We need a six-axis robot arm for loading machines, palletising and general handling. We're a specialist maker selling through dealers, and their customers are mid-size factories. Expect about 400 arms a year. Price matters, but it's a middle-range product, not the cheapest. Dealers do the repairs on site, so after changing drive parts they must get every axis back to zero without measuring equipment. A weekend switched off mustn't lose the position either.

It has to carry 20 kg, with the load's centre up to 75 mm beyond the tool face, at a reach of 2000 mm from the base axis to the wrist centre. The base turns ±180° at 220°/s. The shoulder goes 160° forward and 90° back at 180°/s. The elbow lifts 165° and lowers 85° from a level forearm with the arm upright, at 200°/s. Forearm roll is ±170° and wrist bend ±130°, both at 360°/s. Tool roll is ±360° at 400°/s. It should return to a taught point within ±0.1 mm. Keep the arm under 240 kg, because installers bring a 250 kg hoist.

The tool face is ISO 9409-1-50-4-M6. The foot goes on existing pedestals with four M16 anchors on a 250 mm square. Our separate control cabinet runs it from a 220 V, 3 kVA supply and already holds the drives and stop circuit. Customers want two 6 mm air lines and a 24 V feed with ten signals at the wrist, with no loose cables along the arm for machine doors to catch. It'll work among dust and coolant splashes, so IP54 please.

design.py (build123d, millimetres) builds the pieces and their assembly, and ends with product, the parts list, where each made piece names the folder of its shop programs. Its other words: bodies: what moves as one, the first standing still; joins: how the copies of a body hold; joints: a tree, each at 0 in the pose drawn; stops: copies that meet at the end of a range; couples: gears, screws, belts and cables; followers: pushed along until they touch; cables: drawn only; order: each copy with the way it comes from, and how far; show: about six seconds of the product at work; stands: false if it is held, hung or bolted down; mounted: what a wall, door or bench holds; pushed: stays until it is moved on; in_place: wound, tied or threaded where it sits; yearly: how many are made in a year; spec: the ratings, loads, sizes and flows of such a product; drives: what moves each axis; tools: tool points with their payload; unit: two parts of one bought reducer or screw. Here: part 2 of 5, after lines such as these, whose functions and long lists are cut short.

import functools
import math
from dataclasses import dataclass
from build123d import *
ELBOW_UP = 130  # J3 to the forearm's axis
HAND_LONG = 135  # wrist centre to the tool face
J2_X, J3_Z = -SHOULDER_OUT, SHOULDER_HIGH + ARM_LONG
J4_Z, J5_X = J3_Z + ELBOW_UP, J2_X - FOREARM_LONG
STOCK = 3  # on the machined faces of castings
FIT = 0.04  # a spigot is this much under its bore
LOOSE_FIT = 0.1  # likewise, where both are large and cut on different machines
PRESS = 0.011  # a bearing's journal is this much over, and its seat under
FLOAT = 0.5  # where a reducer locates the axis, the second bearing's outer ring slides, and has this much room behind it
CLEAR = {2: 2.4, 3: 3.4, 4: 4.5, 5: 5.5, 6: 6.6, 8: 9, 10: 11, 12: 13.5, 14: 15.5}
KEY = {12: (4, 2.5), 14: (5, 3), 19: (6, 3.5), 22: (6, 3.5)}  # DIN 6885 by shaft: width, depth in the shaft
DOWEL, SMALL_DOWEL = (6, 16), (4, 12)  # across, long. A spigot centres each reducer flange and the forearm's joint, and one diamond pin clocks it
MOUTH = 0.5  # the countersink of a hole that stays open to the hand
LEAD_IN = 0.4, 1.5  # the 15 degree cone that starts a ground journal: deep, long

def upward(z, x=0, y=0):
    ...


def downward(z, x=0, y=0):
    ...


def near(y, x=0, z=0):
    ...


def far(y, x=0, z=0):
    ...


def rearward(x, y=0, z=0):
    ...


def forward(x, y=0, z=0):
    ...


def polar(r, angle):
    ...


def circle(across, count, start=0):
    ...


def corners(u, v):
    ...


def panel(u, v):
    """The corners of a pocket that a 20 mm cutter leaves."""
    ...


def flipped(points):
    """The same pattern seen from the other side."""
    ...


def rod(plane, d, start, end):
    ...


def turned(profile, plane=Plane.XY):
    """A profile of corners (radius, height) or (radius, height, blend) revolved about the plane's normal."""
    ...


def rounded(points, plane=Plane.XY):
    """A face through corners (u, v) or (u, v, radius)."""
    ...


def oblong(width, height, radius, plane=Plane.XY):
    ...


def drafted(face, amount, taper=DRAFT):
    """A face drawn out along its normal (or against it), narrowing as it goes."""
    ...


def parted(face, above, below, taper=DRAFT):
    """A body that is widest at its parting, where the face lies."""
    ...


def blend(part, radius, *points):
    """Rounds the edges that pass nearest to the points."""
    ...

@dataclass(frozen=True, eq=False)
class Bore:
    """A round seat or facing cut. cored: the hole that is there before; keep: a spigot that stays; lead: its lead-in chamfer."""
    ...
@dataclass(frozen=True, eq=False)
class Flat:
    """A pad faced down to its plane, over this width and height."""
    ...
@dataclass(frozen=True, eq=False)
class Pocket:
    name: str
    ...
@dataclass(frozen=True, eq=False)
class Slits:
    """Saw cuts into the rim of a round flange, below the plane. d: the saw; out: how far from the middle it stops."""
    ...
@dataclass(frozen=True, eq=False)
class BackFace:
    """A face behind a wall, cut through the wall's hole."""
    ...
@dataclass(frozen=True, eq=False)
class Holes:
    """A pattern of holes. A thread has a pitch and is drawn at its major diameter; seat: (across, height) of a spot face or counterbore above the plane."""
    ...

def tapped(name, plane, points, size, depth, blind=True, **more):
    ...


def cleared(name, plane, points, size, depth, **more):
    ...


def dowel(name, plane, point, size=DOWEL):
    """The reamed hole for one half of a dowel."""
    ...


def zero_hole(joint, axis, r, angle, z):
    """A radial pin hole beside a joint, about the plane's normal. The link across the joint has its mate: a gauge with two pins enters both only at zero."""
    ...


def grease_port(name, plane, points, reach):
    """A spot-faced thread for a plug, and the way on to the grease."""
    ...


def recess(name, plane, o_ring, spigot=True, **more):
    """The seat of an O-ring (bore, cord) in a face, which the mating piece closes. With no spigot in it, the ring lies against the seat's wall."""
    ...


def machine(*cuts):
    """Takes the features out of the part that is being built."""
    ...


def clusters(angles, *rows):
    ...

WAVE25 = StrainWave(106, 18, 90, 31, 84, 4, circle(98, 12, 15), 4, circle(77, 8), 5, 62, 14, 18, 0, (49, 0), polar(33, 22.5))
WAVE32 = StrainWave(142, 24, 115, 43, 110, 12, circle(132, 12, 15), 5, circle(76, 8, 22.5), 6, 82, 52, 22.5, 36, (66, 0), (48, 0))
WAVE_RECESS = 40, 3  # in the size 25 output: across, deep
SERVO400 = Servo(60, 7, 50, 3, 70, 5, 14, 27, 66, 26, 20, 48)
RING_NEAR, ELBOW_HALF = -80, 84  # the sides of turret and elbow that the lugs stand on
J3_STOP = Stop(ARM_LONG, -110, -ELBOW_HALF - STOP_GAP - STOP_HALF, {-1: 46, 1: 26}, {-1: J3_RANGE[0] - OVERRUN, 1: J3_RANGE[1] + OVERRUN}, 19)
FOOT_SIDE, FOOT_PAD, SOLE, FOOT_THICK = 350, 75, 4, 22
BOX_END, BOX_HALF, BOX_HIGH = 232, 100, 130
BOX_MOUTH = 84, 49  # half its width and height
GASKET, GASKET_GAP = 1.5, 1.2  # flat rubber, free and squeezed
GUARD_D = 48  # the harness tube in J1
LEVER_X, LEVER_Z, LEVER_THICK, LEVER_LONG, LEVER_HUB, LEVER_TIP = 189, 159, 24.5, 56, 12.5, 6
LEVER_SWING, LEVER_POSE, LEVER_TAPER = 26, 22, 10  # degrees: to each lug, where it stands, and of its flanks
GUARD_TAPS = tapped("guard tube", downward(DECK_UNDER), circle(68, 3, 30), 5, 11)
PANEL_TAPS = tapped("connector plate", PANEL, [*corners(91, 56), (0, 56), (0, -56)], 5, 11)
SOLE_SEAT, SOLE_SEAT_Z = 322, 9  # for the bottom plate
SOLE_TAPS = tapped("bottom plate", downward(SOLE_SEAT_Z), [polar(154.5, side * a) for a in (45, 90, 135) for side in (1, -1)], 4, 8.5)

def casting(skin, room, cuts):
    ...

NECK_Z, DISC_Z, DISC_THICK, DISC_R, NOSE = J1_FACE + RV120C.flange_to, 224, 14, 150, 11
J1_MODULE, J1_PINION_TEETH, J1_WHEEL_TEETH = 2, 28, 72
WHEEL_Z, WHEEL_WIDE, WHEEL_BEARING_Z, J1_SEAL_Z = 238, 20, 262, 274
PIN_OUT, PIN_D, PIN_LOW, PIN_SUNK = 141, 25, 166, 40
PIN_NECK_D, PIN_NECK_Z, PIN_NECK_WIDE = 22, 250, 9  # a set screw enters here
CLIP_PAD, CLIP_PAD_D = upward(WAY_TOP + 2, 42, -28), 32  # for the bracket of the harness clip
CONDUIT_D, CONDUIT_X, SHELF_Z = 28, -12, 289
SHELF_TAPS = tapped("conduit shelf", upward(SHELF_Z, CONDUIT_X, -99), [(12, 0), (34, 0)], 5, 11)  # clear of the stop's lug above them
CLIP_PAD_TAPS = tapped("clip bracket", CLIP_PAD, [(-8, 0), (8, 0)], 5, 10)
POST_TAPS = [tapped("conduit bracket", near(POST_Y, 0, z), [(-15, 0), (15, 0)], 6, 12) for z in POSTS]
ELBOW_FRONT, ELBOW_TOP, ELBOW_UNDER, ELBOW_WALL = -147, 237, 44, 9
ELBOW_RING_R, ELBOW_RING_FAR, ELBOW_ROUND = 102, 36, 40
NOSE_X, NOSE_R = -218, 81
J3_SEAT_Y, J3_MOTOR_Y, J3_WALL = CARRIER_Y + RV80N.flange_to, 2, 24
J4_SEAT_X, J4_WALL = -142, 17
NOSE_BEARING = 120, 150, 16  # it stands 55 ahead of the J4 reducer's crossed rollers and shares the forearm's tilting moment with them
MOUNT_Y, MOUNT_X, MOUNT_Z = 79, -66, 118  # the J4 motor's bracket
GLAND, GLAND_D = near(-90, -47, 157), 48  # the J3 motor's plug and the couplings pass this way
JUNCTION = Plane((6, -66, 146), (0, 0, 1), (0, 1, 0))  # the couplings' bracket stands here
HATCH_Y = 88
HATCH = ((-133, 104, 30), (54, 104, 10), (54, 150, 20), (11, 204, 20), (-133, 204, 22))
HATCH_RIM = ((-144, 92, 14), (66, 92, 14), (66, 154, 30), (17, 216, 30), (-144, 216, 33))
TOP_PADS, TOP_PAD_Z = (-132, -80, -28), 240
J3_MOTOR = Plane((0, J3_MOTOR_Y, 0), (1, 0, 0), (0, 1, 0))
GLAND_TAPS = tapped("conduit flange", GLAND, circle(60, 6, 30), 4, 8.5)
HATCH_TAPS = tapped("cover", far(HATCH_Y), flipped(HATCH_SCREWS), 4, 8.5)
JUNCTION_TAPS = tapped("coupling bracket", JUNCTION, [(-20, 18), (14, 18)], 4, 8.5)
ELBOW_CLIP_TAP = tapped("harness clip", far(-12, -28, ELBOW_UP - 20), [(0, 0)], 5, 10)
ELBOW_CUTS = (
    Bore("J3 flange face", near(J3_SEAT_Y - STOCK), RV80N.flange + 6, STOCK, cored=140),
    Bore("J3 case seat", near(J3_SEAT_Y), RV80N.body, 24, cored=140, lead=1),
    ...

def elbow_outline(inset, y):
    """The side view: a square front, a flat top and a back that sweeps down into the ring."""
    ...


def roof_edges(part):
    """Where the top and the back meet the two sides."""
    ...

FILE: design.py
@functools.cache
def elbow_skin():
    with BuildPart() as head:
        add(parted(elbow_outline(0, 0), ELBOW_HALF, ELBOW_HALF, 1))
        fillet(roof_edges(head), ELBOW_ROUND)
        fillet([e for e in head.edges() if e.bounding_box().max.X < ELBOW_FRONT + 3 and e.bounding_box().max.Z > ELBOW_UNDER + 5 and abs(e.center().Y) > 1], 8)
    with BuildSketch(near(0)) as ring:
        Circle(ELBOW_RING_R)
        with BuildLine():
            throat = RadiusArc((-ELBOW_RING_R, 0), (ELBOW_FRONT + 1, ELBOW_UNDER + 1), -ELBOW_UNDER - 1)
            Polyline(throat @ 1, (ELBOW_FRONT + 1, 70), (90, 70), (99.8, ELBOW_UNDER + 1), (ELBOW_RING_R - 0.1, 4), (0, 0), throat @ 0)
        make_face()
    with BuildPart() as part:
        add(head.part)
        add([drafted(ring.sketch.face(), 55, 1), drafted(ring.sketch.face(), -ELBOW_RING_FAR, 12)])
        add(turned([(0, 50), (ELBOW_RING_R - 1.2, 50), (ELBOW_RING_R - 2, ELBOW_HALF), (ELBOW_RING_R - 5, ELBOW_HALF + 0.5), (ELBOW_RING_R - 5.3, STOCK - J3_SEAT_Y), (0, STOCK - J3_SEAT_Y)], near(0)))
        add(turned([(0, -ELBOW_FRONT - 10), (NOSE_R + 2.6, -ELBOW_FRONT - 10), (NOSE_R, 12 - ELBOW_FRONT, 100), (NOSE_R, 2 - NOSE_X), (60, STOCK - NOSE_X), (0, STOCK - NOSE_X)], forward(0, 0, ELBOW_UP)))
        add(turned([(0, STOCK), (36, STOCK), (37, -4), (40, -7), (0, -7)], GLAND))
        add(drafted(rounded(HATCH_RIM, near(56)), 56 - HATCH_Y - STOCK, 1))
        add([parted(oblong(24, 12, 3, near(0, x, TOP_PAD_Z + STOCK - 6)), 46, 46) for x in TOP_PADS])
        add([J3_STOP.lug(-1, near(-54)), J3_STOP.lug(1, near(3 - ELBOW_HALF))])
        blend(part, 5, (ELBOW_FRONT, 0, ELBOW_UP + NOSE_R), (ELBOW_FRONT, 30, ELBOW_UP + 76), (ELBOW_FRONT, 0, ELBOW_UP - NOSE_R))
        add(turned([(0, J3_WALL - J3_MOTOR_Y), (72, J3_WALL - J3_MOTOR_Y, 6), (77, 60), (77.6, 90), (0, 90)], near(0)), mode=Mode.SUBTRACT)  # J3 grease chamber
        add(turned([(0, STOCK), (73, STOCK, 6), (75, 90), (0, 90)], J3_MOTOR), mode=Mode.SUBTRACT)  # J3 motor's cup
    return part.part


@functools.cache
def elbow_room():
    half = ELBOW_HALF - ELBOW_WALL
    with BuildPart() as part:
        add(parted(elbow_outline(ELBOW_WALL, 0), half, half, 1))
        fillet(roof_edges(part), ELBOW_ROUND - ELBOW_WALL)
        add(turned([(0, -90), (ELBOW_RING_R - 2, -90), (ELBOW_RING_R - 2, -58), (87, -46), (84, 10), (84, 90), (0, 90)], far(0)), mode=Mode.SUBTRACT)
        add(rod(rearward(ELBOW_FRONT, 0, ELBOW_UP), WAVE32.flange + 4, 0, J4_SEAT_X + J4_WALL - ELBOW_FRONT), mode=Mode.SUBTRACT)
        extrude(oblong(18, 44, 6, ELBOW_CLIP_TAP.plane).moved(Pos(0, 0, -13)), amount=-40, mode=Mode.SUBTRACT)
        extrude(oblong(56, 28, 6, JUNCTION).moved(Pos(14, 0, -3)), amount=-14, mode=Mode.SUBTRACT)
        for x in TOP_PADS:
            add(drafted(oblong(26, 88, 6, downward(ELBOW_TOP, x)), 13, 10), mode=Mode.SUBTRACT)
        add(Solid.extrude(rounded(HATCH, near(60)), (0, HATCH_Y + STOCK - 59, 0)))
        add(Solid.extrude(oblong(50, 44, 6, far(56, MOUNT_X, MOUNT_Z - 6)), (0, MOUNT_Y + STOCK - 56, 0)), mode=Mode.SUBTRACT)
        add(turned([(0, -J4_SEAT_X - J4_WALL - 1), (52, -J4_SEAT_X - J4_WALL - 1), (52, STOCK - J4_SEAT_X), (68.5, STOCK - J4_SEAT_X), (68.5, 6 - NOSE_X), (0, 6 - NOSE_X)], forward(0, 0, ELBOW_UP)))
    return part.part


def make_elbow_housing():
    return casting(elbow_skin(), elbow_room(), ELBOW_CUTS)


# ---- Forearm tube: its origin is the J4 output face, and z runs forward
J4_FACE = J2_X + J4_SEAT_X - WAVE32.long
NECK_X = 440  # the wrist housing's rear face, from the wrist centre
TUBE_LONG = J4_FACE - J5_X - NECK_X
TUBE_NOSE = J4_FACE - J2_X - NOSE_X  # the elbow's nose ends here
TUBE_SHOULDER, TUBE_JOURNAL_R, TUBE_WALL, TUBE_FLANGE = TUBE_NOSE + 1, NOSE_BEARING[0] / 2 + PRESS, 7, 13
TUBE_REAR_R, TUBE_WAIST, TUBE_FRONT_R = 80.5, (71, 225), 78
TUBE_REAR_BORE, TUBE_FRONT_BORE, TUBE_SEAT_D = 62, 88, 89
NECK_SCREWS, NECK_PIN = clusters((0, 180), (52, (-45, -15, 15, 45))), (0, 52)  # the screws lie to the sides, behind the wrist's covers
TUBE_HOLES = cleared("J4 output screws", upward(TUBE_FLANGE - 1), WAVE32.taps, 6, TUBE_FLANGE - 1)
TUBE_TAPS = tapped("wrist screws", upward(TUBE_LONG), NECK_SCREWS, 6, TUBE_FLANGE + 1, False)
TUBE_DOWELS = dowel("J4 output", downward(0), WAVE32.output_pin, SMALL_DOWEL), dowel("neck", upward(TUBE_LONG), *flipped([NECK_PIN]), SMALL_DOWEL)
TUBE_ZERO = zero_hole("J4", Plane.XY, TUBE_REAR_R - 1, 0, TUBE_SHOULDER + 6)


def waisted(inset, rear, front):
    """The tube's hollow flank between two lists of corners."""
    with BuildPart() as part:
        with BuildSketch(Plane.XZ):
            with BuildLine():
                ThreePointArc(rear[-1], (TUBE_WAIST[0] - inset, TUBE_WAIST[1]), front[0])
                Polyline(*front, *rear)
            make_face()
        revolve(axis=Axis.Z)
    return part.part


def tube_skin():
    rear = [(0, -8), (28, -8), (TUBE_JOURNAL_R + 2.5, -5), (TUBE_JOURNAL_R + 3, TUBE_SHOULDER - 4), (TUBE_REAR_R, TUBE_SHOULDER - 2)]
    return waisted(0, rear, [(TUBE_FRONT_R, TUBE_LONG + 2), (40, TUBE_LONG + 5), (0, TUBE_LONG + 5)])


def tube_room():
    rear = [(0, -9), (TUBE_REAR_BORE / 2 - 2.5, -9), (TUBE_REAR_BORE / 2 - 2.5, TUBE_FLANGE + 1.5), (50, TUBE_FLANGE + 1.5), (50, TUBE_SHOULDER + 2), (56, TUBE_SHOULDER + 8), (68, TUBE_SHOULDER + 10), (TUBE_REAR_R - TUBE_WALL - 1, TUBE_SHOULDER + 15)]
    inner = TUBE_LONG - TUBE_FLANGE - 1
    return waisted(TUBE_WALL, rear, [(TUBE_FRONT_R - TUBE_WALL - 1.5, inner - 6), (64, inner), (TUBE_FRONT_BORE / 2 - 2.5, inner), (TUBE_FRONT_BORE / 2 - 2.5, TUBE_LONG + 6), (0, TUBE_LONG + 6)])


TUBE_REAR_OUT = [(59.3, -3), (59.7, -2.5), (59.7, TUBE_NOSE - NOSE_BEARING[2] - 1), (TUBE_JOURNAL_R, TUBE_NOSE - NOSE_BEARING[2]), (TUBE_JOURNAL_R, TUBE_NOSE), (63, TUBE_NOSE),
                 (63, TUBE_SHOULDER), (TUBE_REAR_R - 2, TUBE_SHOULDER), (TUBE_REAR_R + 1, TUBE_SHOULDER + 1)]
TUBE_REAR_IN = [(WAVE32.output / 2 + 0.6, -3), (WAVE32.output / 2, -2.4), (WAVE32.output / 2, 0), (TUBE_REAR_BORE / 2, 0), (TUBE_REAR_BORE / 2, TUBE_FLANGE + 3)]
TUBE_FRONT_IN = [(TUBE_FRONT_BORE / 2 + 0.6, TUBE_LONG), (TUBE_FRONT_BORE / 2, TUBE_LONG - 0.6), (TUBE_FRONT_BORE / 2, TUBE_LONG - TUBE_FLANGE - 2)]


def make_forearm_tube():
    with BuildPart() as part:
        add(tube_skin())
        add(tube_room(), mode=Mode.SUBTRACT)
        add(turned([(0, -10), (TUBE_REAR_R + 1, -10), *TUBE_REAR_OUT[::-1], *TUBE_REAR_IN, (0, TUBE_FLANGE + 3)]), mode=Mode.SUBTRACT)
        add(rod(Plane.XY, TUBE_SEAT_D, TUBE_FLANGE - 1, TUBE_FLANGE + 3), mode=Mode.SUBTRACT)  # seat of the screw heads
        add(turned([(0, TUBE_LONG + 7), (TUBE_FRONT_R + 2, TUBE_LONG + 7), (TUBE_FRONT_R + 2, TUBE_LONG), *TUBE_FRONT_IN, (0, TUBE_FRONT_IN[-1][1])]), mode=Mode.SUBTRACT)
        machine(TUBE_HOLES, TUBE_TAPS, *TUBE_DOWELS, TUBE_ZERO)
    return part.part


# ---- Wrist housing: the wrist centre is its origin
WRIST_R, WRIST_HALF, WRIST_RIM, WRIST_WALL = 62, 80, 10, 9
FORK_HALF, FORK_END, HUB_HALF = 56, 112, 47
COVER_END, HUB_BORE = 422, WAVE25.output + 1
COVER_MIDDLE, COVER_LONG = (COVER_END - WRIST_R) / 2, COVER_END + WRIST_R
CHEEK_SEAT, LEDGE = 56, 66
BELT_PITCH, SMALL_TEETH, LARGE_TEETH = 5, 24, 36  # HTD 5M
J5_MOTOR_X, J6_MOTOR_X = 259.8, 165  # belts of 670 and 450
COVER_SCREWS = ((-57, 0), *[(x, side * z) for x, z in ((0, 57), (118, 57), (277, 58), (361, 63)) for side in (1, -1)])
RIM_SWELL = 2  # at the swelling the rim is this much wider inward, round the rear cover screws
SLIDE_SCREWS = corners(20, 43)
SERVICE = upward(73, 284)
# Half of the window in each flank: the motors go in at its narrow part, and at its wide part a ball-ended driver reaches the neck screws, 22 degrees off their axes
FLANK_WINDOW = (128, 34, 6), (301, 34, 12), (315, 46, 16), (401, 46, 20)


def wrist_outline(inset, flank=0):
    """The side view of the housing and its covers; flank: how much the swelling at the rear is flattened."""
    r, swell, end = WRIST_R - inset, WRIST_R + 8 - inset - flank, COVER_END - inset
    return ((-r, -r, r - 0.5), (268, -r, 200), (335, -swell, 100), (end, -swell, swell - 10 + inset / 5), (end, swell, swell - 10 + inset / 5), (335, swell, 100), (268, r, 200), (-r, r, r - 0.5))


J5_CASE_TAPS = tapped("J5 case", far(CHEEK_SEAT), WAVE25.bolts, 4, 10, False)
CAP_TAPS = tapped("bearing cap", near(-CHEEK_SEAT), WAVE25.bolts[::2], 4, 10, False)
J5_SLIDE_TAPS = tapped("J5 motor slide", far(LEDGE, J5_MOTOR_X), SLIDE_SCREWS, 5, 10, False)
J6_SLIDE_TAPS = tapped("J6 motor slide", near(-LEDGE, J6_MOTOR_X), SLIDE_SCREWS, 5, 10, False)
SERVICE_TAPS = tapped("service plate", SERVICE, corners(40, 22), 4, 8.5)
NECK_HOLES = cleared("neck screws", rearward(NECK_X), NECK_SCREWS, 6, 14)
NECK_SLITS = Slits("slits in the neck", rearward(NECK_X - 9), (54, 126, 234, 306), TUBE_FRONT_R - 6, 63, 3)
J5_CASE_DOWEL = dowel("J5 case", J5_CASE_TAPS.plane, WAVE25.case_pin, SMALL_DOWEL)
WRIST_ZERO = zero_hole("J5", far(0), WRIST_R - 1, 90, 51)
WRIST_CLIP_TAP = tapped("harness clip", near(0, 368, -20), [(0, 0)], 5, 10)
J5_RANGE = [-130, 130]
FLANGE_ROOM = 50  # at each end of J5 the tool flange, 46 in radius, passes a face that is milled this far from its axis
FLANGE_RELIEFS = [Flat("room for the tool flange", Plane(Rot(0, end, 0) * side.location), 20, 70) for end, side in zip(J5_RANGE, (upward(-FLANGE_ROOM, -120), downward(FLANGE_ROOM, -120)))]
WRIST_CUTS = (
    *[cut for side in (far(0), near(0)) for cut in (
        Flat("cover face", side.offset(WRIST_HALF).shift_origin(side.offset(WRIST_HALF).origin + Vector(COVER_MIDDLE, 0, 0)), COVER_LONG + 18, 150),
        Pocket("belt room", side.offset(WRIST_HALF), wrist_outline(WRIST_RIM, RIM_SWELL), WRIST_HALF - LEDGE),
        Bore("flange seat", side.offset(WRIST_HALF), WAVE25.flange, WRIST_HALF - CHEEK_SEAT, cored=80, lead=0.5),
        Bore("hub bore", side.offset(CHEEK_SEAT), HUB_BORE, CHEEK_SEAT - HUB_HALF + STOCK + 1.5, cored=80, lead=0.3),
        BackFace("hub's inner face", side.offset(HUB_HALF), 2 * WRIST_R + 2, 5, HUB_BORE),
        tapped("cover", side.offset(WRIST_HALF), COVER_SCREWS, 4, 8.5))],
    J5_CASE_TAPS, J5_CASE_DOWEL, CAP_TAPS, J5_SLIDE_TAPS, J6_SLIDE_TAPS,
    Bore("spigot end", rearward(NECK_X + 10), 2 * TUBE_FRONT_R + 6, 6, cored=60),
    Bore("neck face", rearward(NECK_X + 4), 2 * TUBE_FRONT_R + 6, 4, keep=TUBE_FRONT_BORE - LOOSE_FIT),
    Bore("harness way", rearward(NECK_X + 4), 72, 23, cored=60, lead=1),
    BackFace("screw seat", rearward(NECK_X - 14), 116, 5, 72), NECK_HOLES, dowel("neck", NECK_HOLES.plane, NECK_PIN, SMALL_DOWEL),
    *[Pocket("service pad", side.offset(36), panel(58, 12), 36) for side in (near(0, SERVICE.origin.X, SERVICE.origin.Z + 12), far(0, SERVICE.origin.X, SERVICE.origin.Z + 12))],
    SERVICE_TAPS, NECK_SLITS, WRIST_ZERO, WRIST_CLIP_TAP, *FLANGE_RELIEFS,
)


@functools.cache
def wrist_skin():
    side = WRIST_HALF + 8
    plan = [(-70, -side), (COVER_END + 10, -side), (COVER_END + 10, side), (-70, side), (-70, FORK_HALF), (FORK_END, FORK_HALF, 12), (FORK_END, -FORK_HALF, 12), (-70, -FORK_HALF)]
    with BuildPart() as neck:
        with BuildSketch():
            with BuildLine():
                swell = Spline((250, 54), (300, 69), (360, 77), (NECK_X + 2, TUBE_FRONT_R), tangents=((1, 0.35), (1, 0)))
                Polyline(swell @ 1, (NECK_X + 8, 30), (NECK_X + 8, 0), (250, 0), swell @ 0)
            make_face()
        revolve(axis=Axis.X)
    with BuildPart() as part:
        extrude(rounded(wrist_outline(0), near(0)), amount=WRIST_HALF + STOCK, both=True)
        add(parted(rounded(plan), 75, 75, 1), mode=Mode.INTERSECT)
        add(neck.part)
        bevel = (WRIST_R - 4.5, HUB_HALF - STOCK + 0.7), (WRIST_R - 1.4, HUB_HALF + 0.8)  # each hub's milled face runs out on it, and leaves no square rim
        add([turned([(0, HUB_HALF - STOCK - 1), (42, HUB_HALF - STOCK - 1), *bevel, (WRIST_R - 0.6, FORK_HALF + 3), (0, FORK_HALF + 3)], s) for s in (near(0), far(0))])
        pad = drafted(oblong(95, 59, 6, upward(WRIST_R - 2, SERVICE.origin.X)), SERVICE.origin.Z - 0.5 - WRIST_R + 2, 3)
        add([pad, drafted(pad.faces().sort_by(Axis.Z)[-1], STOCK + 0.5, 45)])  # the service pad's face runs out on a bevel too
        add(drafted(oblong(16, 70, 4, upward(WRIST_R - 1, 167)), 3, 20))  # pad for the rating plate
    return part.part


@functools.cache
def wrist_room():
    inner = WRIST_R - WRIST_WALL
    with BuildPart() as part:
        add(turned([(0, 275), (48, 275), (62, 312), (68, 360), (68, NECK_X - 24), (62, NECK_X - 17), (33, NECK_X - 17), (33, NECK_X + 9), (0, NECK_X + 9)], rearward(0)))
        add(Solid.make_box(NECK_X, 2 * CHEEK_SEAT, 160, upward(-80, 20, -CHEEK_SEAT)), mode=Mode.INTERSECT)
        extrude(oblong(2 * CHEEK_SEAT, 2 * inner, 4, rearward(FORK_END + WRIST_WALL + 1)), amount=240)
        extrude(rounded([*[(x, -z, r) for x, z, r in FLANK_WINDOW], *FLANK_WINDOW[::-1]], near(0)), amount=LEDGE + 4, both=True)
        extrude(oblong(66, 34, 9, SERVICE.offset(-25)), amount=50)
        add(rod(near(0), WAVE25.output - 4, -LEDGE - 4, LEDGE + 4))
        extrude(oblong(18, 64, 6, WRIST_CLIP_TAP.plane).moved(Pos(0, 0, -25)), amount=-14, mode=Mode.SUBTRACT)
        for side in (near(0), far(0)):
            extrude(rounded(wrist_outline(WRIST_RIM + 2, RIM_SWELL), side.offset(LEDGE + 2.5)), amount=20)
    return part.part


def make_wrist_housing():
    return casting(wrist_skin(), wrist_room(), WRIST_CUTS)


# ---- Wrist cover: the same on both sides; z runs outward from its joint face
COVER_RIM, COVER_HIGH, COVER_WALL, COVER_SLOPE = 4, 21, 5, 24
COVER_BOSSES, COVER_BOSS_HIGH = [(x, y) for x in (39, 89) for y in (-50, 50)], 15
COVER_SEAT, COVER_SEAT_WALL = 11, 3  # the screws' counterbores, and the metal between them and the belt room
COVER_HOLES = cleared("cover screws", upward(3), COVER_SCREWS, 4, 3, seat=(COVER_SEAT, 10))
COVER_BOSS_TAPS = tapped("accessory bosses", upward(COVER_BOSS_HIGH), COVER_BOSSES, 5, 6, sunk=MOUTH)
COVER_CUTS = (
    Flat("joint face", downward(0, COVER_MIDDLE), COVER_LONG + 18, 150),
    COVER_HOLES,
    COVER_BOSS_TAPS,
)


@functools.cache
def cover_skin():
    with BuildPart() as part:
        levels = ((0.2, 0, -2), (0, 0, 0), (0.2, 0, COVER_RIM), (COVER_SLOPE, 6, COVER_HIGH))
        loft([rounded(wrist_outline(inset, flank), upward(z)) for inset, flank, z in levels], ruled=True)
        add([turned([(0, COVER_RIM), (6.5, COVER_RIM), (5.5, COVER_BOSS_HIGH), (0, COVER_BOSS_HIGH)], upward(0, x, y)) for x, y in COVER_BOSSES])
    return part.part


@functools.cache
def cover_room():
    with BuildPart() as part:
        levels = ((WRIST_RIM - 1.5, 0, -3), (WRIST_RIM - 1, 0, 3), (COVER_SLOPE + 1.5, 6, COVER_HIGH - COVER_WALL))
        loft([rounded(wrist_outline(inset, flank), upward(z)) for inset, flank, z in levels], ruled=True)
        add([rod(upward(0, *p), COVER_SEAT + 2 * COVER_SEAT_WALL, -2, COVER_HIGH) for p in COVER_SCREWS], mode=Mode.SUBTRACT)
        add([rod(upward(0, *p), 10, 2, COVER_HIGH) for p in COVER_BOSSES], mode=Mode.SUBTRACT)  # metal under the blind threads
    return part.part


def make_wrist_cover():
    return casting(cover_skin(), cover_room(), COVER_CUTS)


# ---- Tilting body: the wrist centre is its origin
TILT_R, TILT_HALF = 52, 45.5
TILT_SEAT = CHEEK_SEAT + WAVE25.thick - WAVE25.long  # the J5 output and the trunnion bear here
TILT_NOSE = 82
CROSS_BORE, PINION_BEARING_X = 50, -35
SIDE_RING, J6_RING = (CROSS_BORE, 2), (WAVE25.pilot, 1.5)  # O-rings that close the mitre gears' grease chamber
J6_ZERO = 67.5  # degrees below the far side
TILT_SCREWS = tuple(p for p in WAVE25.taps if p[0] > -38)
TILT_HOLES = cleared("through screws", near(-TILT_SEAT), TILT_SCREWS, 5, 2 * TILT_SEAT)
J6_CASE_TAPS = tapped("J6 case", forward(-TILT_NOSE), WAVE25.bolts, 4, 9)
TILT_RECESSES = recess("J5 output", far(TILT_SEAT), SIDE_RING, False, cored=36), recess("trunnion", TILT_HOLES.plane, SIDE_RING, cored=36), recess("J6 case", J6_CASE_TAPS.plane, J6_RING, cored=28)
TILT_DOWELS = dowel("J5 output", far(TILT_SEAT), *flipped([WAVE25.output_pin]), SMALL_DOWEL), dowel("J6 case", J6_CASE_TAPS.plane, WAVE25.case_pin, SMALL_DOWEL)
TILT_ZEROS = zero_hole("J5", far(0), TILT_R, 90, 39), zero_hole("J6", forward(0), WAVE25.flange / 2, J6_ZERO, 66)
MITRE_GREASE = grease_port("mitre grease", downward(-46, -13.6), [(0, -22), (0, 22)], 28)  # one plug to fill, one to vent
TILT_CUTS = (
    *[cut for side in (near(0), far(0)) for cut in (
        Bore("side face", side.offset(TILT_HALF + 9), 2 * WRIST_R + 4, 9, cored=36),
        Bore("flange seat", side.offset(TILT_HALF), WAVE25.output, TILT_HALF - TILT_SEAT, cored=36, lead=0.5))],
    *TILT_RECESSES[:2], Bore("cross bore", near(1.5 - TILT_SEAT), CROSS_BORE, 2 * TILT_SEAT - 1.5, cored=36, lead=0.3), TILT_HOLES,
    Bore("nose face", forward(-TILT_NOSE - 2 * STOCK), WAVE25.flange + 6, 2 * STOCK, cored=28),
    TILT_RECESSES[2], Bore("J6 pilot", forward(1.1 - TILT_NOSE), WAVE25.pilot, WAVE25.pilot_long - 0.1, cored=28, lead=0.3),
    Bore("pinion bearing", forward(WAVE25.pilot_long + 1 - TILT_NOSE), 42 - PRESS, TILT_NOSE + PINION_BEARING_X - WAVE25.pilot_long - 1, cored=28, lead=0.5),
    Bore("pinion way", forward(PINION_BEARING_X), 39.5, 21, cored=28),
    J6_CASE_TAPS, *TILT_DOWELS, *TILT_ZEROS, *MITRE_GREASE,
)


def tilt_skin():
    r = WAVE25.flange / 2
    with BuildPart() as part:
        add(turned([(0, -51), (20, -51), (TILT_R, -TILT_HALF - 2), (TILT_R, TILT_HALF + 2), (20, 51), (0, 51)], near(0)))
        add(turned([(0, 0), (r - 4, 0), (r, 40), (r, TILT_NOSE + 2), (15, TILT_NOSE + 5.5), (0, TILT_NOSE + 5.5)], forward(0)))
    return part.part


def tilt_room():
    return rod(near(0), CROSS_BORE - 6, -52, 52).fuse(rod(forward(0), 34, 0, TILT_NOSE + 6))


def make_tilting_body():
    return casting(tilt_skin(), tilt_room(), TILT_CUTS)


# ---- Turned pieces. Each profile is (radius, z): the outside from the low end up, then the inside back down.
def chamfered(outside, inside=None, c=0.5):
    """Breaks the four end corners of a turned profile."""
    def ends(side, way):
        (r0, z0), (r1, z1) = side[0], side[-1]
        step = math.copysign(c, z1 - z0)
        return [(r0 + way * c, z0), (r0, z0 + step), *side[1:-1], (r1, z1 - step), (r1 + way * c, z1)]
    return ends(outside, -1), ends(inside, 1) if inside else [(0, outside[-1][1]), (0, outside[0][1])]


def blank(profile):
    """Revolves a profile in the part that is being built."""
    with BuildSketch(Plane.XZ) as section:
        Polygon(*profile[0], *profile[1], align=None)
    revolve(section.sketch, axis=Axis.Z)


def keyway(shaft, start, end):
    """The slot in a hub, toward +x."""
    width, sunk = KEY[shaft]
    return Solid.make_box(shaft / 2 + width - sunk + 0.3, width, end - start, upward(start, 0, -width / 2))


def keyseat(shaft, z, long):
    """The round-ended slot in a shaft, on its +x side."""
    width, sunk = KEY[shaft]
    with BuildSketch(rearward(shaft / 2 - sunk, 0, z)) as slot:
        SlotOverall(long, width, rotation=90)
    return Solid.extrude(slot.sketch.face(), (width + 2, 0, 0))


def set_screw_hole(size, shaft, outside, z):
    """Radial, on the +y side."""
    return tapped("set screw", far(outside, 0, z), [(0, 0)], size, outside - shaft / 2 + 1, False)


def spur_outline(module, teeth, backlash=0.1):
    """Involute teeth of 20 degrees, with one tooth on +x."""
    pitch, angle = module * teeth / 2, math.radians(20)
    base, tip, root = pitch * math.cos(angle), pitch + module, pitch - 1.25 * module

    def half(r):
        roll = math.acos(min(base / r, 1))
        return math.degrees((math.pi * module / 2 - backlash) / (2 * pitch) + math.tan(angle) - angle - math.tan(roll) + roll)
    low = max(base, root + 0.3 * module)
    radii = (low, (low + tip) / 2, tip)
    foot, edges = half(low) + math.degrees(0.25 * module / root), []
    for k in range(teeth):
        a, b = 360 * k / teeth, 360 * (k + 1) / teeth
        up, down = [polar(r, a - half(r)) for r in radii], [polar(r, a + half(r)) for r in radii[::-1]]
        edges += [Edge.make_line(polar(root, a - foot), up[0]), Edge.make_three_point_arc(*up), Edge.make_three_point_arc(up[-1], polar(tip, a), down[0]),
                  Edge.make_three_point_arc(*down), Edge.make_line(down[-1], polar(root, a + foot)), Edge.make_three_point_arc(polar(root, a + foot), polar(root, (a + b) / 2), polar(root, b - foot))]
    return Face(Wire(edges))


def cut_teeth(teeth, start, end):
    ring = Face(Wire.make_circle(J1_MODULE * (teeth / 2 + 2))) - spur_outline(J1_MODULE, teeth)
    extrude(ring.faces()[0].moved(Pos(0, 0, start)), amount=end - start, dir=(0, 0, 1), mode=Mode.SUBTRACT)


PINION_WIDE, PINION_LONG = WHEEL_WIDE + 2, 44
J1_PINION = chamfered([(J1_MODULE * (J1_PINION_TEETH / 2 + 1), 0), (J1_MODULE * (J1_PINION_TEETH / 2 + 1), PINION_WIDE), (21, PINION_WIDE), (21, PINION_LONG)], [(11, PINION_LONG), (11, 0)])
PINION_SET = set_screw_hole(6, 22, 21, 34)


def make_j1_pinion():
    with BuildPart() as part:
        blank(J1_PINION)
        cut_teeth(J1_PINION_TEETH, 0, PINION_WIDE)
        add(keyway(22, 0, PINION_LONG), mode=Mode.SUBTRACT)
        machine(PINION_SET)
    return part.part


SLEEVE_FLANGE, WHEEL_HUB = 96, WHEEL_BEARING_Z - WHEEL_Z
CENTRE_WHEEL = chamfered([(J1_MODULE * (J1_WHEEL_TEETH / 2 + 1), 0), (J1_MODULE * (J1_WHEEL_TEETH / 2 + 1), WHEEL_WIDE), (32, WHEEL_WIDE), (32, WHEEL_HUB), (30 + PRESS / 2, WHEEL_HUB), (30 + PRESS / 2, WHEEL_HUB + 10)],
                         [(26, WHEEL_HUB + 10), (26, 2), (SLEEVE_FLANGE / 2, 2), (SLEEVE_FLANGE / 2, 0)])
WHEEL_HOLES = cleared("sleeve screws", upward(14), circle(82, 6), 5, 12, seat=(10, WHEEL_WIDE - 14))


def make_centre_wheel():
    with BuildPart() as part:
        blank(CENTRE_WHEEL)
        cut_teeth(J1_WHEEL_TEETH, 0, WHEEL_WIDE)
        machine(WHEEL_HOLES)
    return part.part


J1_TUBE_LONG, J1_TUBE_BORE = 162, 44
J1_TUBE_OUT = [(40, -5), (40, 0), (GUARD_D / 2, 0), (GUARD_D / 2, J1_TUBE_LONG)]
J1_TUBE = chamfered(J1_TUBE_OUT, c=1)[0], chamfered(J1_TUBE_OUT, [(J1_TUBE_BORE / 2, J1_TUBE_LONG), (J1_TUBE_BORE / 2, -5)], 0.3)[1]
J1_TUBE_HOLES = cleared("flange screws", downward(-5), GUARD_TAPS.points, 5, 5)


def make_j1_guard_tube():
    with BuildPart() as part:
        blank(J1_TUBE)
        machine(J1_TUBE_HOLES)
    return part.part


# The liner is pressed in from above and hangs by its rounded collar, under the harness seal. It stands out of both ends of the J1 guard tube, so that no lead touches steel.
LINER_LONG, LINER_R, LINER_BORE_R = J1_TUBE_LONG + 7, J1_TUBE_BORE / 2 + 0.03, 20
J1_LINER = (chamfered([(LINER_R, -LINER_LONG), (LINER_R, 0), (GUARD_D / 2 - 0.3, 0), (GUARD_D / 2 - 0.3, 2)], c=0.4)[0],
            [(LINER_BORE_R + 2, 2), (LINER_BORE_R + 0.6, 1), (LINER_BORE_R, -2), (LINER_BORE_R, 3 - LINER_LONG), (LINER_BORE_R + 1, -LINER_LONG)])


def make_j1_liner():
    with BuildPart() as part:
        blank(J1_LINER)
    return part.part


J4_TUBE_LONG = 82
J4_TUBE = chamfered([(17, -J4_TUBE_LONG), (17, 0), (29, 0), (29, 4)], [(15, 4), (15, -J4_TUBE_LONG)])
J4_TUBE_HOLES = cleared("flange screws", upward(4), circle(47, 3), 4, 4)


def make_j4_guard_tube():
    with BuildPart() as part:
        blank(J4_TUBE)
        machine(J4_TUBE_HOLES)
    return part.part


PIN_LONG = DISC_Z + PIN_SUNK - PIN_LOW
STOP_PIN = chamfered([(PIN_D / 2 - FIT / 2, 0), (PIN_D / 2 - FIT / 2, PIN_LONG)], c=1)

PIN_NECK_FROM = PIN_NECK_Z - PIN_LOW - PIN_NECK_WIDE / 2


def make_stop_pin():
    """Solid and tempered: it bears J1's peak torque (17 kN). In a crash it bends at 40 kN, below what lever, lugs and reducer bear, and is renewed."""
    with BuildPart() as part:
        blank(STOP_PIN)
        add(ring(PIN_NECK_D, PIN_D + 1, PIN_NECK_WIDE).moved(Pos(0, 0, PIN_NECK_FROM)), mode=Mode.SUBTRACT)
    return part.part


LEVER_BORE = Bore("pivot", upward(LEVER_THICK), 16, LEVER_THICK, lead=0.5)


def lever_outline():
    """Its tip points along -y."""
    heel = polar(LEVER_HUB, -LEVER_TAPER)
    shoulder = heel[1] - (heel[0] - LEVER_TIP) / math.tan(math.radians(LEVER_TAPER))
    with BuildSketch() as sketch:
        with BuildLine():
            ThreePointArc(heel, (0, LEVER_HUB), (-heel[0], heel[1]))
            ThreePointArc((LEVER_TIP, -LEVER_LONG), (0, -LEVER_LONG - LEVER_TIP), (-LEVER_TIP, -LEVER_LONG))
            for side in (-1, 1):
                Polyline((side * heel[0], heel[1]), (side * LEVER_TIP, shoulder), (side * LEVER_TIP, -LEVER_LONG))
        make_face()
    face = sketch.face()
    return face if face.normal_at().Z > 0 else -face


def make_stop_lever():
    with BuildPart() as part:
        extrude(lever_outline(), amount=LEVER_THICK)
        machine(LEVER_BORE)
    return part.part


# Each free loop of the conduit is fast at the arm and swivels at its other end, so that it bends and is never wrung.
SLEEVE_D, SLEEVE_WIDE = CONDUIT_D + 3, 20  # a rubber sleeve grips it in each saddle of the arm
SWIVEL_PLAY, COLLAR_D, COLLAR_WAIST, COLLAR_RIM = 0.4, 35, 13, 3  # a collar on it turns in the turret's saddle
LOCK_D, LOCK_LONG = 34, 15  # a ribbed ring on its end turns behind the lip of the flange
CONDUIT_FLANGE = chamfered([(GLAND_D / 2 - 0.1, -6), (GLAND_D / 2 - 0.1, 0), (36, 0), (36, 5), (22, 5), (22, 12)],
                           [(CONDUIT_D / 2 + 0.5, 12), (CONDUIT_D / 2 + 0.5, LOCK_LONG - 6), (LOCK_D / 2, LOCK_LONG - 6), (LOCK_D / 2, -6)], 1)
CONDUIT_FLANGE_HOLES = cleared("flange screws", upward(5), GLAND_TAPS.points, 4, 5)


def make_conduit_flange():
    with BuildPart() as part:
        blank(CONDUIT_FLANGE)
        machine(CONDUIT_FLANGE_HOLES)
    return part.part


# The tool face is ISO 9409-1-50-4-M6: spigot 63 h8, bore 31.5 H7, bolt circle 50, dowel 6 H7.
TOOL_THICK = HAND_LONG - TILT_NOSE - WAVE25.long
TOOL_FLANGE = chamfered([(WAVE_RECESS[0] / 2 - FIT / 2, -2.5), (WAVE_RECESS[0] / 2 - FIT / 2, 0), (45.5, 0), (46, 0.5), (46, TOOL_THICK - 7), (45, TOOL_THICK - 6), (31.49, TOOL_THICK - 6), (31.49, TOOL_THICK)],
                        [(15.75, TOOL_THICK), (15.75, TOOL_THICK - 8), (10.5, TOOL_THICK - 8), (10, TOOL_THICK - 8.5), (10, -2.5)])
TOOL_HOLES = cleared("output screws", upward(8), WAVE25.taps, 5, 8, seat=(9.5, TOOL_THICK - 14))
TOOL_TAPS = tapped("tool screws", upward(TOOL_THICK), circle(50, 4, 45), 6, 10)
TOOL_DOWEL = Holes("tool dowel", upward(TOOL_THICK), (polar(25, 90),), 6, TOOL_THICK, reamed=True)
J6_OUTPUT_DOWEL = dowel("J6 output", downward(0), (-WAVE25.output_pin[0], WAVE25.output_pin[1]), SMALL_DOWEL)
TOOL_ZERO = zero_hole("J6", Plane.XY, 46, J6_ZERO + 180, 7)


def make_tool_flange():
    with BuildPart() as part:
        blank(TOOL_FLANGE)
        machine(TOOL_HOLES, TOOL_TAPS, TOOL_DOWEL, J6_OUTPUT_DOWEL, TOOL_ZERO)
    return part.part


# The J6 drive passes through the near J5 bearing
GEAR_BEARING, CROSS_BEARING = (17, 35, 10), (15, 32, 9)  # the one behind the mitre gear is larger, so the seal's track passes through no press fit
TRUNNION_SPIGOT, TRUNNION_LONG, TRUNNION_BEARING = 6, 35.5, 15
GEAR_SEAT, CROSS_SEAT, GEAR_SEAT_END = (GEAR_BEARING[1] - PRESS) / 2, (CROSS_BEARING[1] - PRESS) / 2, GEAR_BEARING[2] - TRUNNION_SPIGOT
CROSS_SEAL, CROSS_SEAL_Z = (15, 28, 7), GEAR_SEAT_END + 1  # between the two bearings: it keeps the mitre gears' grease from the belt
TRUNNION = chamfered([(CROSS_BORE / 2 - FIT / 2, -TRUNNION_SPIGOT), (CROSS_BORE / 2 - FIT / 2, 0), (44.7, 0), (44.7, 6), (27, 6), (27, TRUNNION_BEARING), (25 + PRESS / 2, TRUNNION_BEARING), (25 + PRESS / 2, TRUNNION_LONG)],
                     [(CROSS_SEAT, TRUNNION_LONG), (CROSS_SEAT, TRUNNION_LONG - CROSS_BEARING[2]), (12, TRUNNION_LONG - CROSS_BEARING[2]), (12, CROSS_SEAL_Z + CROSS_SEAL[2]), (14, CROSS_SEAL_Z + CROSS_SEAL[2]),
                      (14, CROSS_SEAL_Z), (14.5, GEAR_SEAT_END), (GEAR_SEAT, GEAR_SEAT_END), (GEAR_SEAT, -TRUNNION_SPIGOT)])
TRUNNION_HOLES = cleared("through screws", upward(6), TILT_SCREWS, 5, 6)


def make_trunnion():
    with BuildPart() as part:
        blank(TRUNNION)
        machine(TRUNNION_HOLES)
    return part.part


CHEEK_BEARING = 50, 65, 7
CAP_SEAT, CAP_SEAT_R = TILT_SEAT + TRUNNION_BEARING + CHEEK_BEARING[2] + FLOAT - CHEEK_SEAT, CHEEK_BEARING[1] / 2 + FIT / 4
# The cap's spigot centres it in the hub bore, which is bored in line with the J5 reducer's seat
BEARING_CAP = chamfered([(HUB_BORE / 2 - FIT / 4, -4), (HUB_BORE / 2 - FIT / 4, 0), (WAVE25.flange / 2 - 0.3, 0), (WAVE25.flange / 2 - 0.3, WAVE25.thick)],
                        [(30.5, WAVE25.thick), (30.5, CAP_SEAT), (CAP_SEAT_R, CAP_SEAT), (CAP_SEAT_R, 0.5), (33, 0), (43.4, 0), (43.4, -4)], 0.3)
CAP_HOLES = cleared("cap screws", upward(WAVE25.thick), CAP_TAPS.points, 4, WAVE25.thick)


def make_bearing_cap():
    with BuildPart() as part:
        blank(BEARING_CAP)
        machine(CAP_HOLES)
    return part.part


MITRE_MODULE, MITRE_TEETH, MITRE_BACK, MITRE_FACE, MITRE_BORE = 1.5, 24, 34, 8, 12
SHIM = -PINION_BEARING_X - MITRE_BACK  # a pack of shims behind each gear sets the mesh
SHAFT_END = 17  # both gear shafts end this far from the wrist centre; their z counts from there outward
PULLEY_Y = TILT_SEAT + TRUNNION_LONG
GEAR_JOURNAL, CROSS_JOURNAL, PINION_JOURNAL = (GEAR_BEARING[0] + PRESS) / 2, (CROSS_BEARING[0] + PRESS) / 2, (20 + PRESS) / 2
CROSS_SHOULDER, CROSS_STEP, CROSS_END = TILT_SEAT - TRUNNION_SPIGOT, TILT_SEAT + GEAR_SEAT_END, PULLEY_Y - 0.3


def lead_in(r, z, way, deep=LEAD_IN[0]):
    """The cone at a journal's end z, in rising order; way: 1 if the journal lies above it."""
    return [(r - deep, z), (r, z + way * deep * LEAD_IN[1] / LEAD_IN[0])][::way]


CROSS_SHAFT = chamfered([(6 - FIT / 4, SHAFT_END), (6 - FIT / 4, MITRE_BACK + SHIM), (10.5, MITRE_BACK + SHIM), (10.5, CROSS_SHOULDER), (GEAR_JOURNAL, CROSS_SHOULDER), *lead_in(GEAR_JOURNAL, CROSS_STEP, -1),
                         (CROSS_JOURNAL, CROSS_STEP), *lead_in(CROSS_JOURNAL, CROSS_END, -1, CROSS_JOURNAL - 7 + FIT / 4), (7 - FIT / 4, 93)])
CROSS_KEYS = (MITRE_BORE, 26, 12), (14, 86, 10)


def make_cross_shaft():
    with BuildPart() as part:
        blank(CROSS_SHAFT)
        add([keyseat(*key) for key in CROSS_KEYS], mode=Mode.SUBTRACT)
    return part.part


SOCKET_FLOOR, SOCKET_MOUTH = TILT_NOSE - WAVE25.shaft_long - 1, TILT_NOSE - WAVE25.pilot_long - 0.5  # the reducer's shaft takes no thrust
PINION_SHAFT = chamfered([(6 - FIT / 4, SHAFT_END), (6 - FIT / 4, MITRE_BACK + 0.3), *lead_in(PINION_JOURNAL, MITRE_BACK + 0.3, 1), (PINION_JOURNAL, 12 - PINION_BEARING_X), (12.5, 12 - PINION_BEARING_X), (12.5, SOCKET_MOUTH)])[0], \
    [(7.5, SOCKET_MOUTH), (7, SOCKET_MOUTH - 0.5), (7, SOCKET_FLOOR), (0, SOCKET_FLOOR), (0, SHAFT_END)]
PINION_SLOT = (14, SOCKET_MOUTH - 2.25, 22.5)  # open at the mouth, for the reducer's key


def make_pinion_shaft():
    with BuildPart() as part:
        blank(PINION_SHAFT)
        add([keyseat(*CROSS_KEYS[0]), keyseat(*PINION_SLOT), keyseat(*PINION_SLOT).moved(Pos(3, 0, 0))], mode=Mode.SUBTRACT)
    return part.part


# The pinion's thrust goes through its shims, its bearing and this sleeve to the J6 reducer's case
THRUST_LONG = TILT_NOSE - WAVE25.pilot_long + PINION_BEARING_X - 12
THRUST_SLEEVE = chamfered([(21 - LOOSE_FIT / 2, 0), (21 - LOOSE_FIT / 2, THRUST_LONG)], [(18, THRUST_LONG), (18, 0)])


def make_thrust_sleeve():
    with BuildPart() as part:
        blank(THRUST_SLEEVE)
    return part.part


# Pulleys for HTD 5M belts of 9: a boss, one flange, then the teeth. Mates are turned opposite ways, so each belt runs between two flanges.
BELT_WIDE, BELT_BACK, GROOVE_D, GROOVE_DEEP = 9, 1.6, 3.2, 2.2
TIP_ROUND = 0.5  # of the teeth, as ISO 13050 H5M has it: it clears the root of the belt's tooth
PULLEY_BOSS, PULLEY_FLANGE, PULLEY_LONG = 1.5, 3, 13.5
PULLEY_SET_Z = 8


def pulley_r(teeth):
    return round(teeth * BELT_PITCH / math.tau - 0.57, 2)


def pulley_profile(teeth):
    r = pulley_r(teeth)
    return chamfered([(9, 0), (9, PULLEY_BOSS), (r + 2.5, PULLEY_BOSS), (r + 2.5, PULLEY_FLANGE), (r, PULLEY_FLANGE), (r, PULLEY_LONG)], [(7, PULLEY_LONG), (7, 0)], 0.3)


def pulley_set(teeth):
    return set_screw_hole(4, 14, pulley_r(teeth), PULLEY_SET_Z)


def cut_grooves(teeth):
    r = pulley_r(teeth)
    with BuildSketch(mode=Mode.PRIVATE) as toothed:
        Circle(r)
        with PolarLocations(r - GROOVE_DEEP + GROOVE_D / 2, teeth):
            Circle(GROOVE_D / 2, mode=Mode.SUBTRACT)
        fillet(toothed.vertices(), TIP_ROUND)
    with BuildSketch(upward(PULLEY_FLANGE)) as grooves:
        Circle(r + 1)
        add(toothed.sketch, mode=Mode.SUBTRACT)
    extrude(grooves.sketch, amount=PULLEY_LONG, mode=Mode.SUBTRACT)


def keyed_pulley(teeth):
    with BuildPart() as part:
        blank(pulley_profile(teeth))
        cut_grooves(teeth)
        add(keyway(14, 0, PULLEY_LONG), mode=Mode.SUBTRACT)
        machine(pulley_set(teeth))
    return part.part


def make_small_pulley():
    return keyed_pulley(SMALL_TEETH)


def make_j5_pulley():
    return keyed_pulley(LARGE_TEETH)


J4_PULLEY = chamfered([(pulley_r(LARGE_TEETH) + 2.5, 0), (pulley_r(LARGE_TEETH) + 2.5, PULLEY_FLANGE), (pulley_r(LARGE_TEETH), PULLEY_FLANGE), (pulley_r(LARGE_TEETH), PULLEY_LONG)],
                      [(WAVE32.hollow / 2, PULLEY_LONG), (WAVE32.hollow / 2, PULLEY_BOSS), (WAVE32.shaft / 2, PULLEY_BOSS), (WAVE32.shaft / 2, 0)], 0.3)
J4_PULLEY_HOLES = cleared("sleeve screws", upward(PULLEY_LONG), circle(44, 4, 45), 3, PULLEY_LONG - PULLEY_BOSS)


def make_j4_pulley():
    with BuildPart() as part:
        blank(J4_PULLEY)
        cut_grooves(LARGE_TEETH)
        machine(J4_PULLEY_HOLES)
    return part.part


# ---- Sheet pieces
def slotted(points, long, d, angle, plane=Plane.XY):
    with BuildSketch(plane) as slots:
        with Locations(*points):
            SlotOverall(long, d, rotation=angle)
    return slots.sketch


def plate(outline, thick, cuts=(), windows=()):
    with BuildPart() as part:
        extrude(outline, amount=thick)
        for window in windows:
            extrude(window, amount=thick, mode=Mode.SUBTRACT)
        machine(*cuts)
    return part.part


SLIDE_THICK = 5
SLIDE_TAPS = tapped("motor screws", upward(SLIDE_THICK), SERVO400.bolts, 5, SLIDE_THICK, False)


def make_motor_slide():
    spigot = Holes("spigot", upward(SLIDE_THICK), ((0, 0),), SERVO400.spigot + 0.4, SLIDE_THICK)
    return plate(oblong(64, 100, 4), SLIDE_THICK, [spigot, SLIDE_TAPS], [slotted(SLIDE_SCREWS, 11.5, CLEAR[5], 0)])


def socket_screws(long):
    return corners(16, long / 2 - 5)


def socket_window(long, plane=Plane.XY):
    return oblong(35, long - 28, 2, plane)


# Heavy-duty sockets, each by its place, its flange's length and its number of modules: size 16B with pins for power, size 10B with sleeves for signals, so neither takes the other's plug.
PANEL_THICK, POWER_SOCKET, SIGNAL_SOCKET = 5, (57, 113, 4), (-3, 93, 3)
PANEL_SOCKETS, SOCKET_WIDE, SOCKET_LEVERS = (POWER_SOCKET, SIGNAL_SOCKET), 43, 57
MODULE, MODULE_PITCH = (34.2, 14.6, 1.5), 14.7  # a crimp module is 36 across its corners, and passes the J1 liner with its leads on
MODULE_BACK, MODULE_CATCH, MODULE_STOP = 18, 8, 14  # from the flange's underside
# The board stands behind the plate, and its cells come out through a window with a lid of its own.
BOARD_AT, BOARD_SIZE, BOARD_HOLES, BOARD_LIFT = (-53, 0), (60, 88), corners(25.5, 39.5), 13
LID_AT, LID_SIZE, LID_THICK, LID_WINDOW, LID_SCREWS = (BOARD_AT[0], 10), (54, 90, 5), 3, (44, 62, 3), corners(14, 38)
BAR_AT, BAR_SIZE, BAR_THICK, BAR_SCREWS, BAR_WAYS = 27, (12, 92, 1), 4, ((0, -39), (0, 39)), (-26, -13, 0, 13, 26)  # the earth bar, on a bare land between the sockets
SOCKET_TAPS = tapped("sockets", upward(PANEL_THICK), [(at + u, v) for at, long, _ in PANEL_SOCKETS for u, v in socket_screws(long)], 4, PANEL_THICK, False)
SPACER_TAPS = tapped("board spacers", downward(0, *BOARD_AT), BOARD_HOLES, 3, PANEL_THICK, False)
LID_TAPS = tapped("battery lid", upward(PANEL_THICK, *LID_AT), LID_SCREWS, 4, PANEL_THICK, False)
BAR_TAPS = tapped("earth bar", downward(0, BAR_AT), BAR_SCREWS, 5, PANEL_THICK, False)
PLATE_TAPS = SOCKET_TAPS, SPACER_TAPS, LID_TAPS, BAR_TAPS
PANEL_SIZE = 2 * BOX_HALF - 4, BOX_HIGH - SOLE - 1, 5
BOX_GASKET_HOLES = cleared("screws", upward(GASKET), PANEL_TAPS.points, 5, GASKET)


def make_box_gasket():
    return plate(oblong(*PANEL_SIZE), GASKET, [BOX_GASKET_HOLES], [oblong(2 * BOX_MOUTH[0], 2 * BOX_MOUTH[1], 2)])


def make_connector_plate():
    windows = [*[socket_window(long, upward(0, at)) for at, long, _ in PANEL_SOCKETS], oblong(*LID_WINDOW, upward(0, *LID_AT))]
    return plate(oblong(*PANEL_SIZE), PANEL_THICK, [cleared("screws", upward(PANEL_THICK), PANEL_TAPS.points, 5, PANEL_THICK), *PLATE_TAPS], windows)


LID_GASKET_HOLES = cleared("screws", upward(GASKET), LID_SCREWS, 4, GASKET)


def make_lid_gasket():
    return plate(oblong(*LID_SIZE), GASKET, [LID_GASKET_HOLES], [oblong(*LID_WINDOW)])


def make_battery_lid():
    return plate(oblong(*LID_SIZE), LID_THICK, [cleared("screws", upward(LID_THICK), LID_SCREWS, 4, LID_THICK)])


SOLE_THICK, SOLE_D, SOLE_MOUTH = 3, SOLE_SEAT - 1, 298
BOTTOM_GASKET_HOLES = cleared("screws", upward(GASKET), SOLE_TAPS.points, 4, GASKET)


def make_bottom_gasket():
    return plate(Face(Wire.make_circle(SOLE_D / 2)), GASKET, [BOTTOM_GASKET_HOLES], [Face(Wire.make_circle(SOLE_MOUTH / 2))])


def make_bottom_plate():
    return plate(Face(Wire.make_circle(SOLE_D / 2)), SOLE_THICK, [cleared("screws", upward(SOLE_THICK), SOLE_TAPS.points, 4, SOLE_THICK)])


HATCH_THICK = 3
LEAD_GLAND = Holes("J3 lead gland", upward(HATCH_THICK, 22, -134), ((0, 0),), 40.3, HATCH_THICK)  # the J3 motor's plugs pass it
GLAND_LEADS = {"J3 power": 6, "J3 encoder": -6}


def make_elbow_cover():
    return plate(rounded([(u, -v, r) for u, v, r in HATCH_RIM]), HATCH_THICK, [cleared("screws", upward(HATCH_THICK), HATCH_TAPS.points, 4, HATCH_THICK), LEAD_GLAND])


SERVICE_THICK, SERVICE_SOCKET_X = 5, -12
SERVICE_SOCKET_TAPS = tapped("socket", upward(SERVICE_THICK, SERVICE_SOCKET_X), corners(12.5, 12.5), 3, SERVICE_THICK, False)
SERVICE_AIR_TAPS = tapped("air outlets", upward(SERVICE_THICK, 21), [(0, -9), (0, 9)], 10, SERVICE_THICK, False, pitch=1)


def make_service_plate():
    socket = Holes("socket", upward(SERVICE_THICK, SERVICE_SOCKET_X), ((0, 0),), 23, SERVICE_THICK)
    return plate(oblong(92, 56, 6), SERVICE_THICK, [cleared("screws", upward(SERVICE_THICK), SERVICE_TAPS.points, 4, SERVICE_THICK), socket, SERVICE_SOCKET_TAPS, SERVICE_AIR_TAPS])


BRACKET_THICK, CLAMP_SCREWS = 4, ((-27, 0), (27, 0))
SHELF_LONG = 92  # from its screws out to the clamp
SHELF_CLAMP_HOLES = cleared("clamp", upward(BRACKET_THICK, 0, -SHELF_LONG), CLAMP_SCREWS, 5, BRACKET_THICK)
SHELF_OUTLINE = ((-30, 9, 4), (-30, -60, 8), (-35, -80, 8), (-35, -SHELF_LONG - 15, 6), (35, -SHELF_LONG - 15, 6), (35, -40, 8), (42, -12, 8), (42, 9, 4))


def make_conduit_shelf():
    slots = slotted([(0, side * (COLLAR_WAIST + COLLAR_RIM) / 2 - SHELF_LONG) for side in (-1, 1)], 24, COLLAR_RIM + 1, 0)  # for the collar's rims
    return plate(rounded(SHELF_OUTLINE), BRACKET_THICK, [cleared("screws", upward(BRACKET_THICK), SHELF_TAPS.points, 5, BRACKET_THICK), SHELF_CLAMP_HOLES], [slots])


def strip(path, thick, half):
    """A bent strip, x = -half to half. path: (y, z, radius) along its underside; it is thickened to the left."""
    ways = [(Vector(*b[:2]) - Vector(*a[:2])).normalized() for a, b in zip(path, path[1:])]
    upper = []
    for k, p in enumerate(path):
        before, after = ways[max(k - 1, 0)], ways[min(k, len(ways) - 1)]
        side = (before + after).normalized().rotate(Axis.Z, 90) * (thick / math.cos(math.radians(before.get_angle(after) / 2)))
        upper.append((p[0] + side.X, p[1] + side.Y, *[r - math.copysign(thick, before.cross(after).Z) for r in p[2:]]))
    return Solid.extrude(rounded([*path, *upper[::-1]], rearward(-half)), (2 * half, 0, 0))


# The bracket in each opening of the arm: a foot, and a ramp whose head points the conduit out of the opening
BRACKET_FOOT, BRACKET_TILT, BRACKET_BEND, BRACKET_RAMP, BRACKET_HALF, BRACKET_EDGE, BRACKET_HEAD = 18, 35, 8, 84, 23, 9, 70
RAMP = Plane(Pos(0, BRACKET_FOOT) * Rot(BRACKET_TILT, 0, 0) * Pos(0, BRACKET_RAMP))  # the underside of the head
BRACKET_HOLES = cleared("clamp", RAMP.offset(BRACKET_THICK), CLAMP_SCREWS, 5, BRACKET_THICK)


def make_conduit_bracket():
    with BuildPart() as part:
        add(strip(((-BRACKET_EDGE, 0), (BRACKET_FOOT, 0, BRACKET_BEND + BRACKET_THICK), (RAMP.origin.Y, RAMP.origin.Z)), BRACKET_THICK, BRACKET_HALF))
        fillet(part.edges().filter_by(Axis.Z).group_by(Axis.Y)[0], 4)
        extrude(oblong(BRACKET_HEAD, 2 * BRACKET_EDGE, 6, RAMP), amount=BRACKET_THICK)
        machine(cleared("screws", upward(BRACKET_THICK), POST_TAPS[0].points, 6, BRACKET_THICK), BRACKET_HOLES)
    return part.part


@dataclass(frozen=True)
class Angle:
    """A bracket with one square bend along x. Its foot runs along +y and its leg up +z, both from the outside corner."""
    half: float
    foot: float
    leg: float
    thick: float
    bend: float

    def blank(self):
        add(strip(((0, self.leg), (0, 0, self.bend + self.thick), (self.foot, 0)), self.thick, self.half))


def round_ends(part, radius):
    """The corners of an angle's foot and leg."""
    fillet([*part.edges().filter_by(Axis.Z).group_by(Axis.Y)[-1], *part.edges().filter_by(Axis.Y).group_by(Axis.Z)[-1]], radius)


# On the turret a bracket holds a clip over the J1 seal, on the axis, and its foot keeps the seal in.
CLIP_WIDE, CLIP_THICK, CLIP_TAB, LARGE_CLIP, SMALL_CLIP = 12, 2, 10, 32, 20
CLIP_ANGLE, CLIP_ANGLE_ROUND = Angle(9, 80, 30, BRACKET_THICK, BRACKET_BEND), 3
CLIP_BRACKET = Plane((-LARGE_CLIP / 2 - CLIP_THICK - BRACKET_THICK, CLIP_PAD.origin.Y, CLIP_PAD.origin.Z), (0, -1, 0), (0, 0, 1))
CLIP_FOOT_HOLES = cleared("screws", upward(BRACKET_THICK), [(0, p.origin.X - CLIP_BRACKET.origin.X) for p in CLIP_PAD_TAPS.planes()], 5, BRACKET_THICK)
TURRET_CLIP_TAP = tapped("harness clip", far(BRACKET_THICK, CLIP_PAD.origin.Y + LARGE_CLIP / 2 + CLIP_TAB, 21), [(0, 0)], 5, BRACKET_THICK, False)


def make_clip_bracket():
    with BuildPart() as part:
        CLIP_ANGLE.blank()
        round_ends(part, CLIP_ANGLE_ROUND)
        machine(CLIP_FOOT_HOLES, TURRET_CLIP_TAP)
    return part.part


# In the elbow a bracket carries one coupling for each of the wrist's leads, by its place (x, z) on the leg.
JUNCTION_ANGLE, JUNCTION_ROUND = Angle(38, 26, 53, 1.5, 2), 5
POWER_COUPLING, SIGNAL_COUPLING, COUPLING_PLAY, COUPLING_ENDS, UNION_D, UNION_ENDS = (20, 11), (20, 9), 0.3, (-16, 20), 12, (-12, 16)
COUPLINGS = {"J6 power": (POWER_COUPLING, (2, 20)), "J5 power": (POWER_COUPLING, (2, 38)),
             "tool": (SIGNAL_COUPLING, (-23, 13)), "J5 encoder": (SIGNAL_COUPLING, (-23, 28)), "J6 encoder": (SIGNAL_COUPLING, (-23, 43))}
UNIONS = {"air 1": (26, 17), "air 2": (26, 39)}
JUNCTION_HOLES = cleared("screws", upward(JUNCTION_ANGLE.thick), JUNCTION_TAPS.points, 4, JUNCTION_ANGLE.thick)


def junction_windows(plane):
    """plane: gives the plane of the window that lies at (x, z) on the leg."""
    return [*[oblong(wide + COUPLING_PLAY, high + COUPLING_PLAY, 0.5, plane(*at)) for (wide, high), at in COUPLINGS.values()],
            *[Face(Wire.make_circle(UNION_D / 2 + 0.2, plane(*at))) for at in UNIONS.values()]]
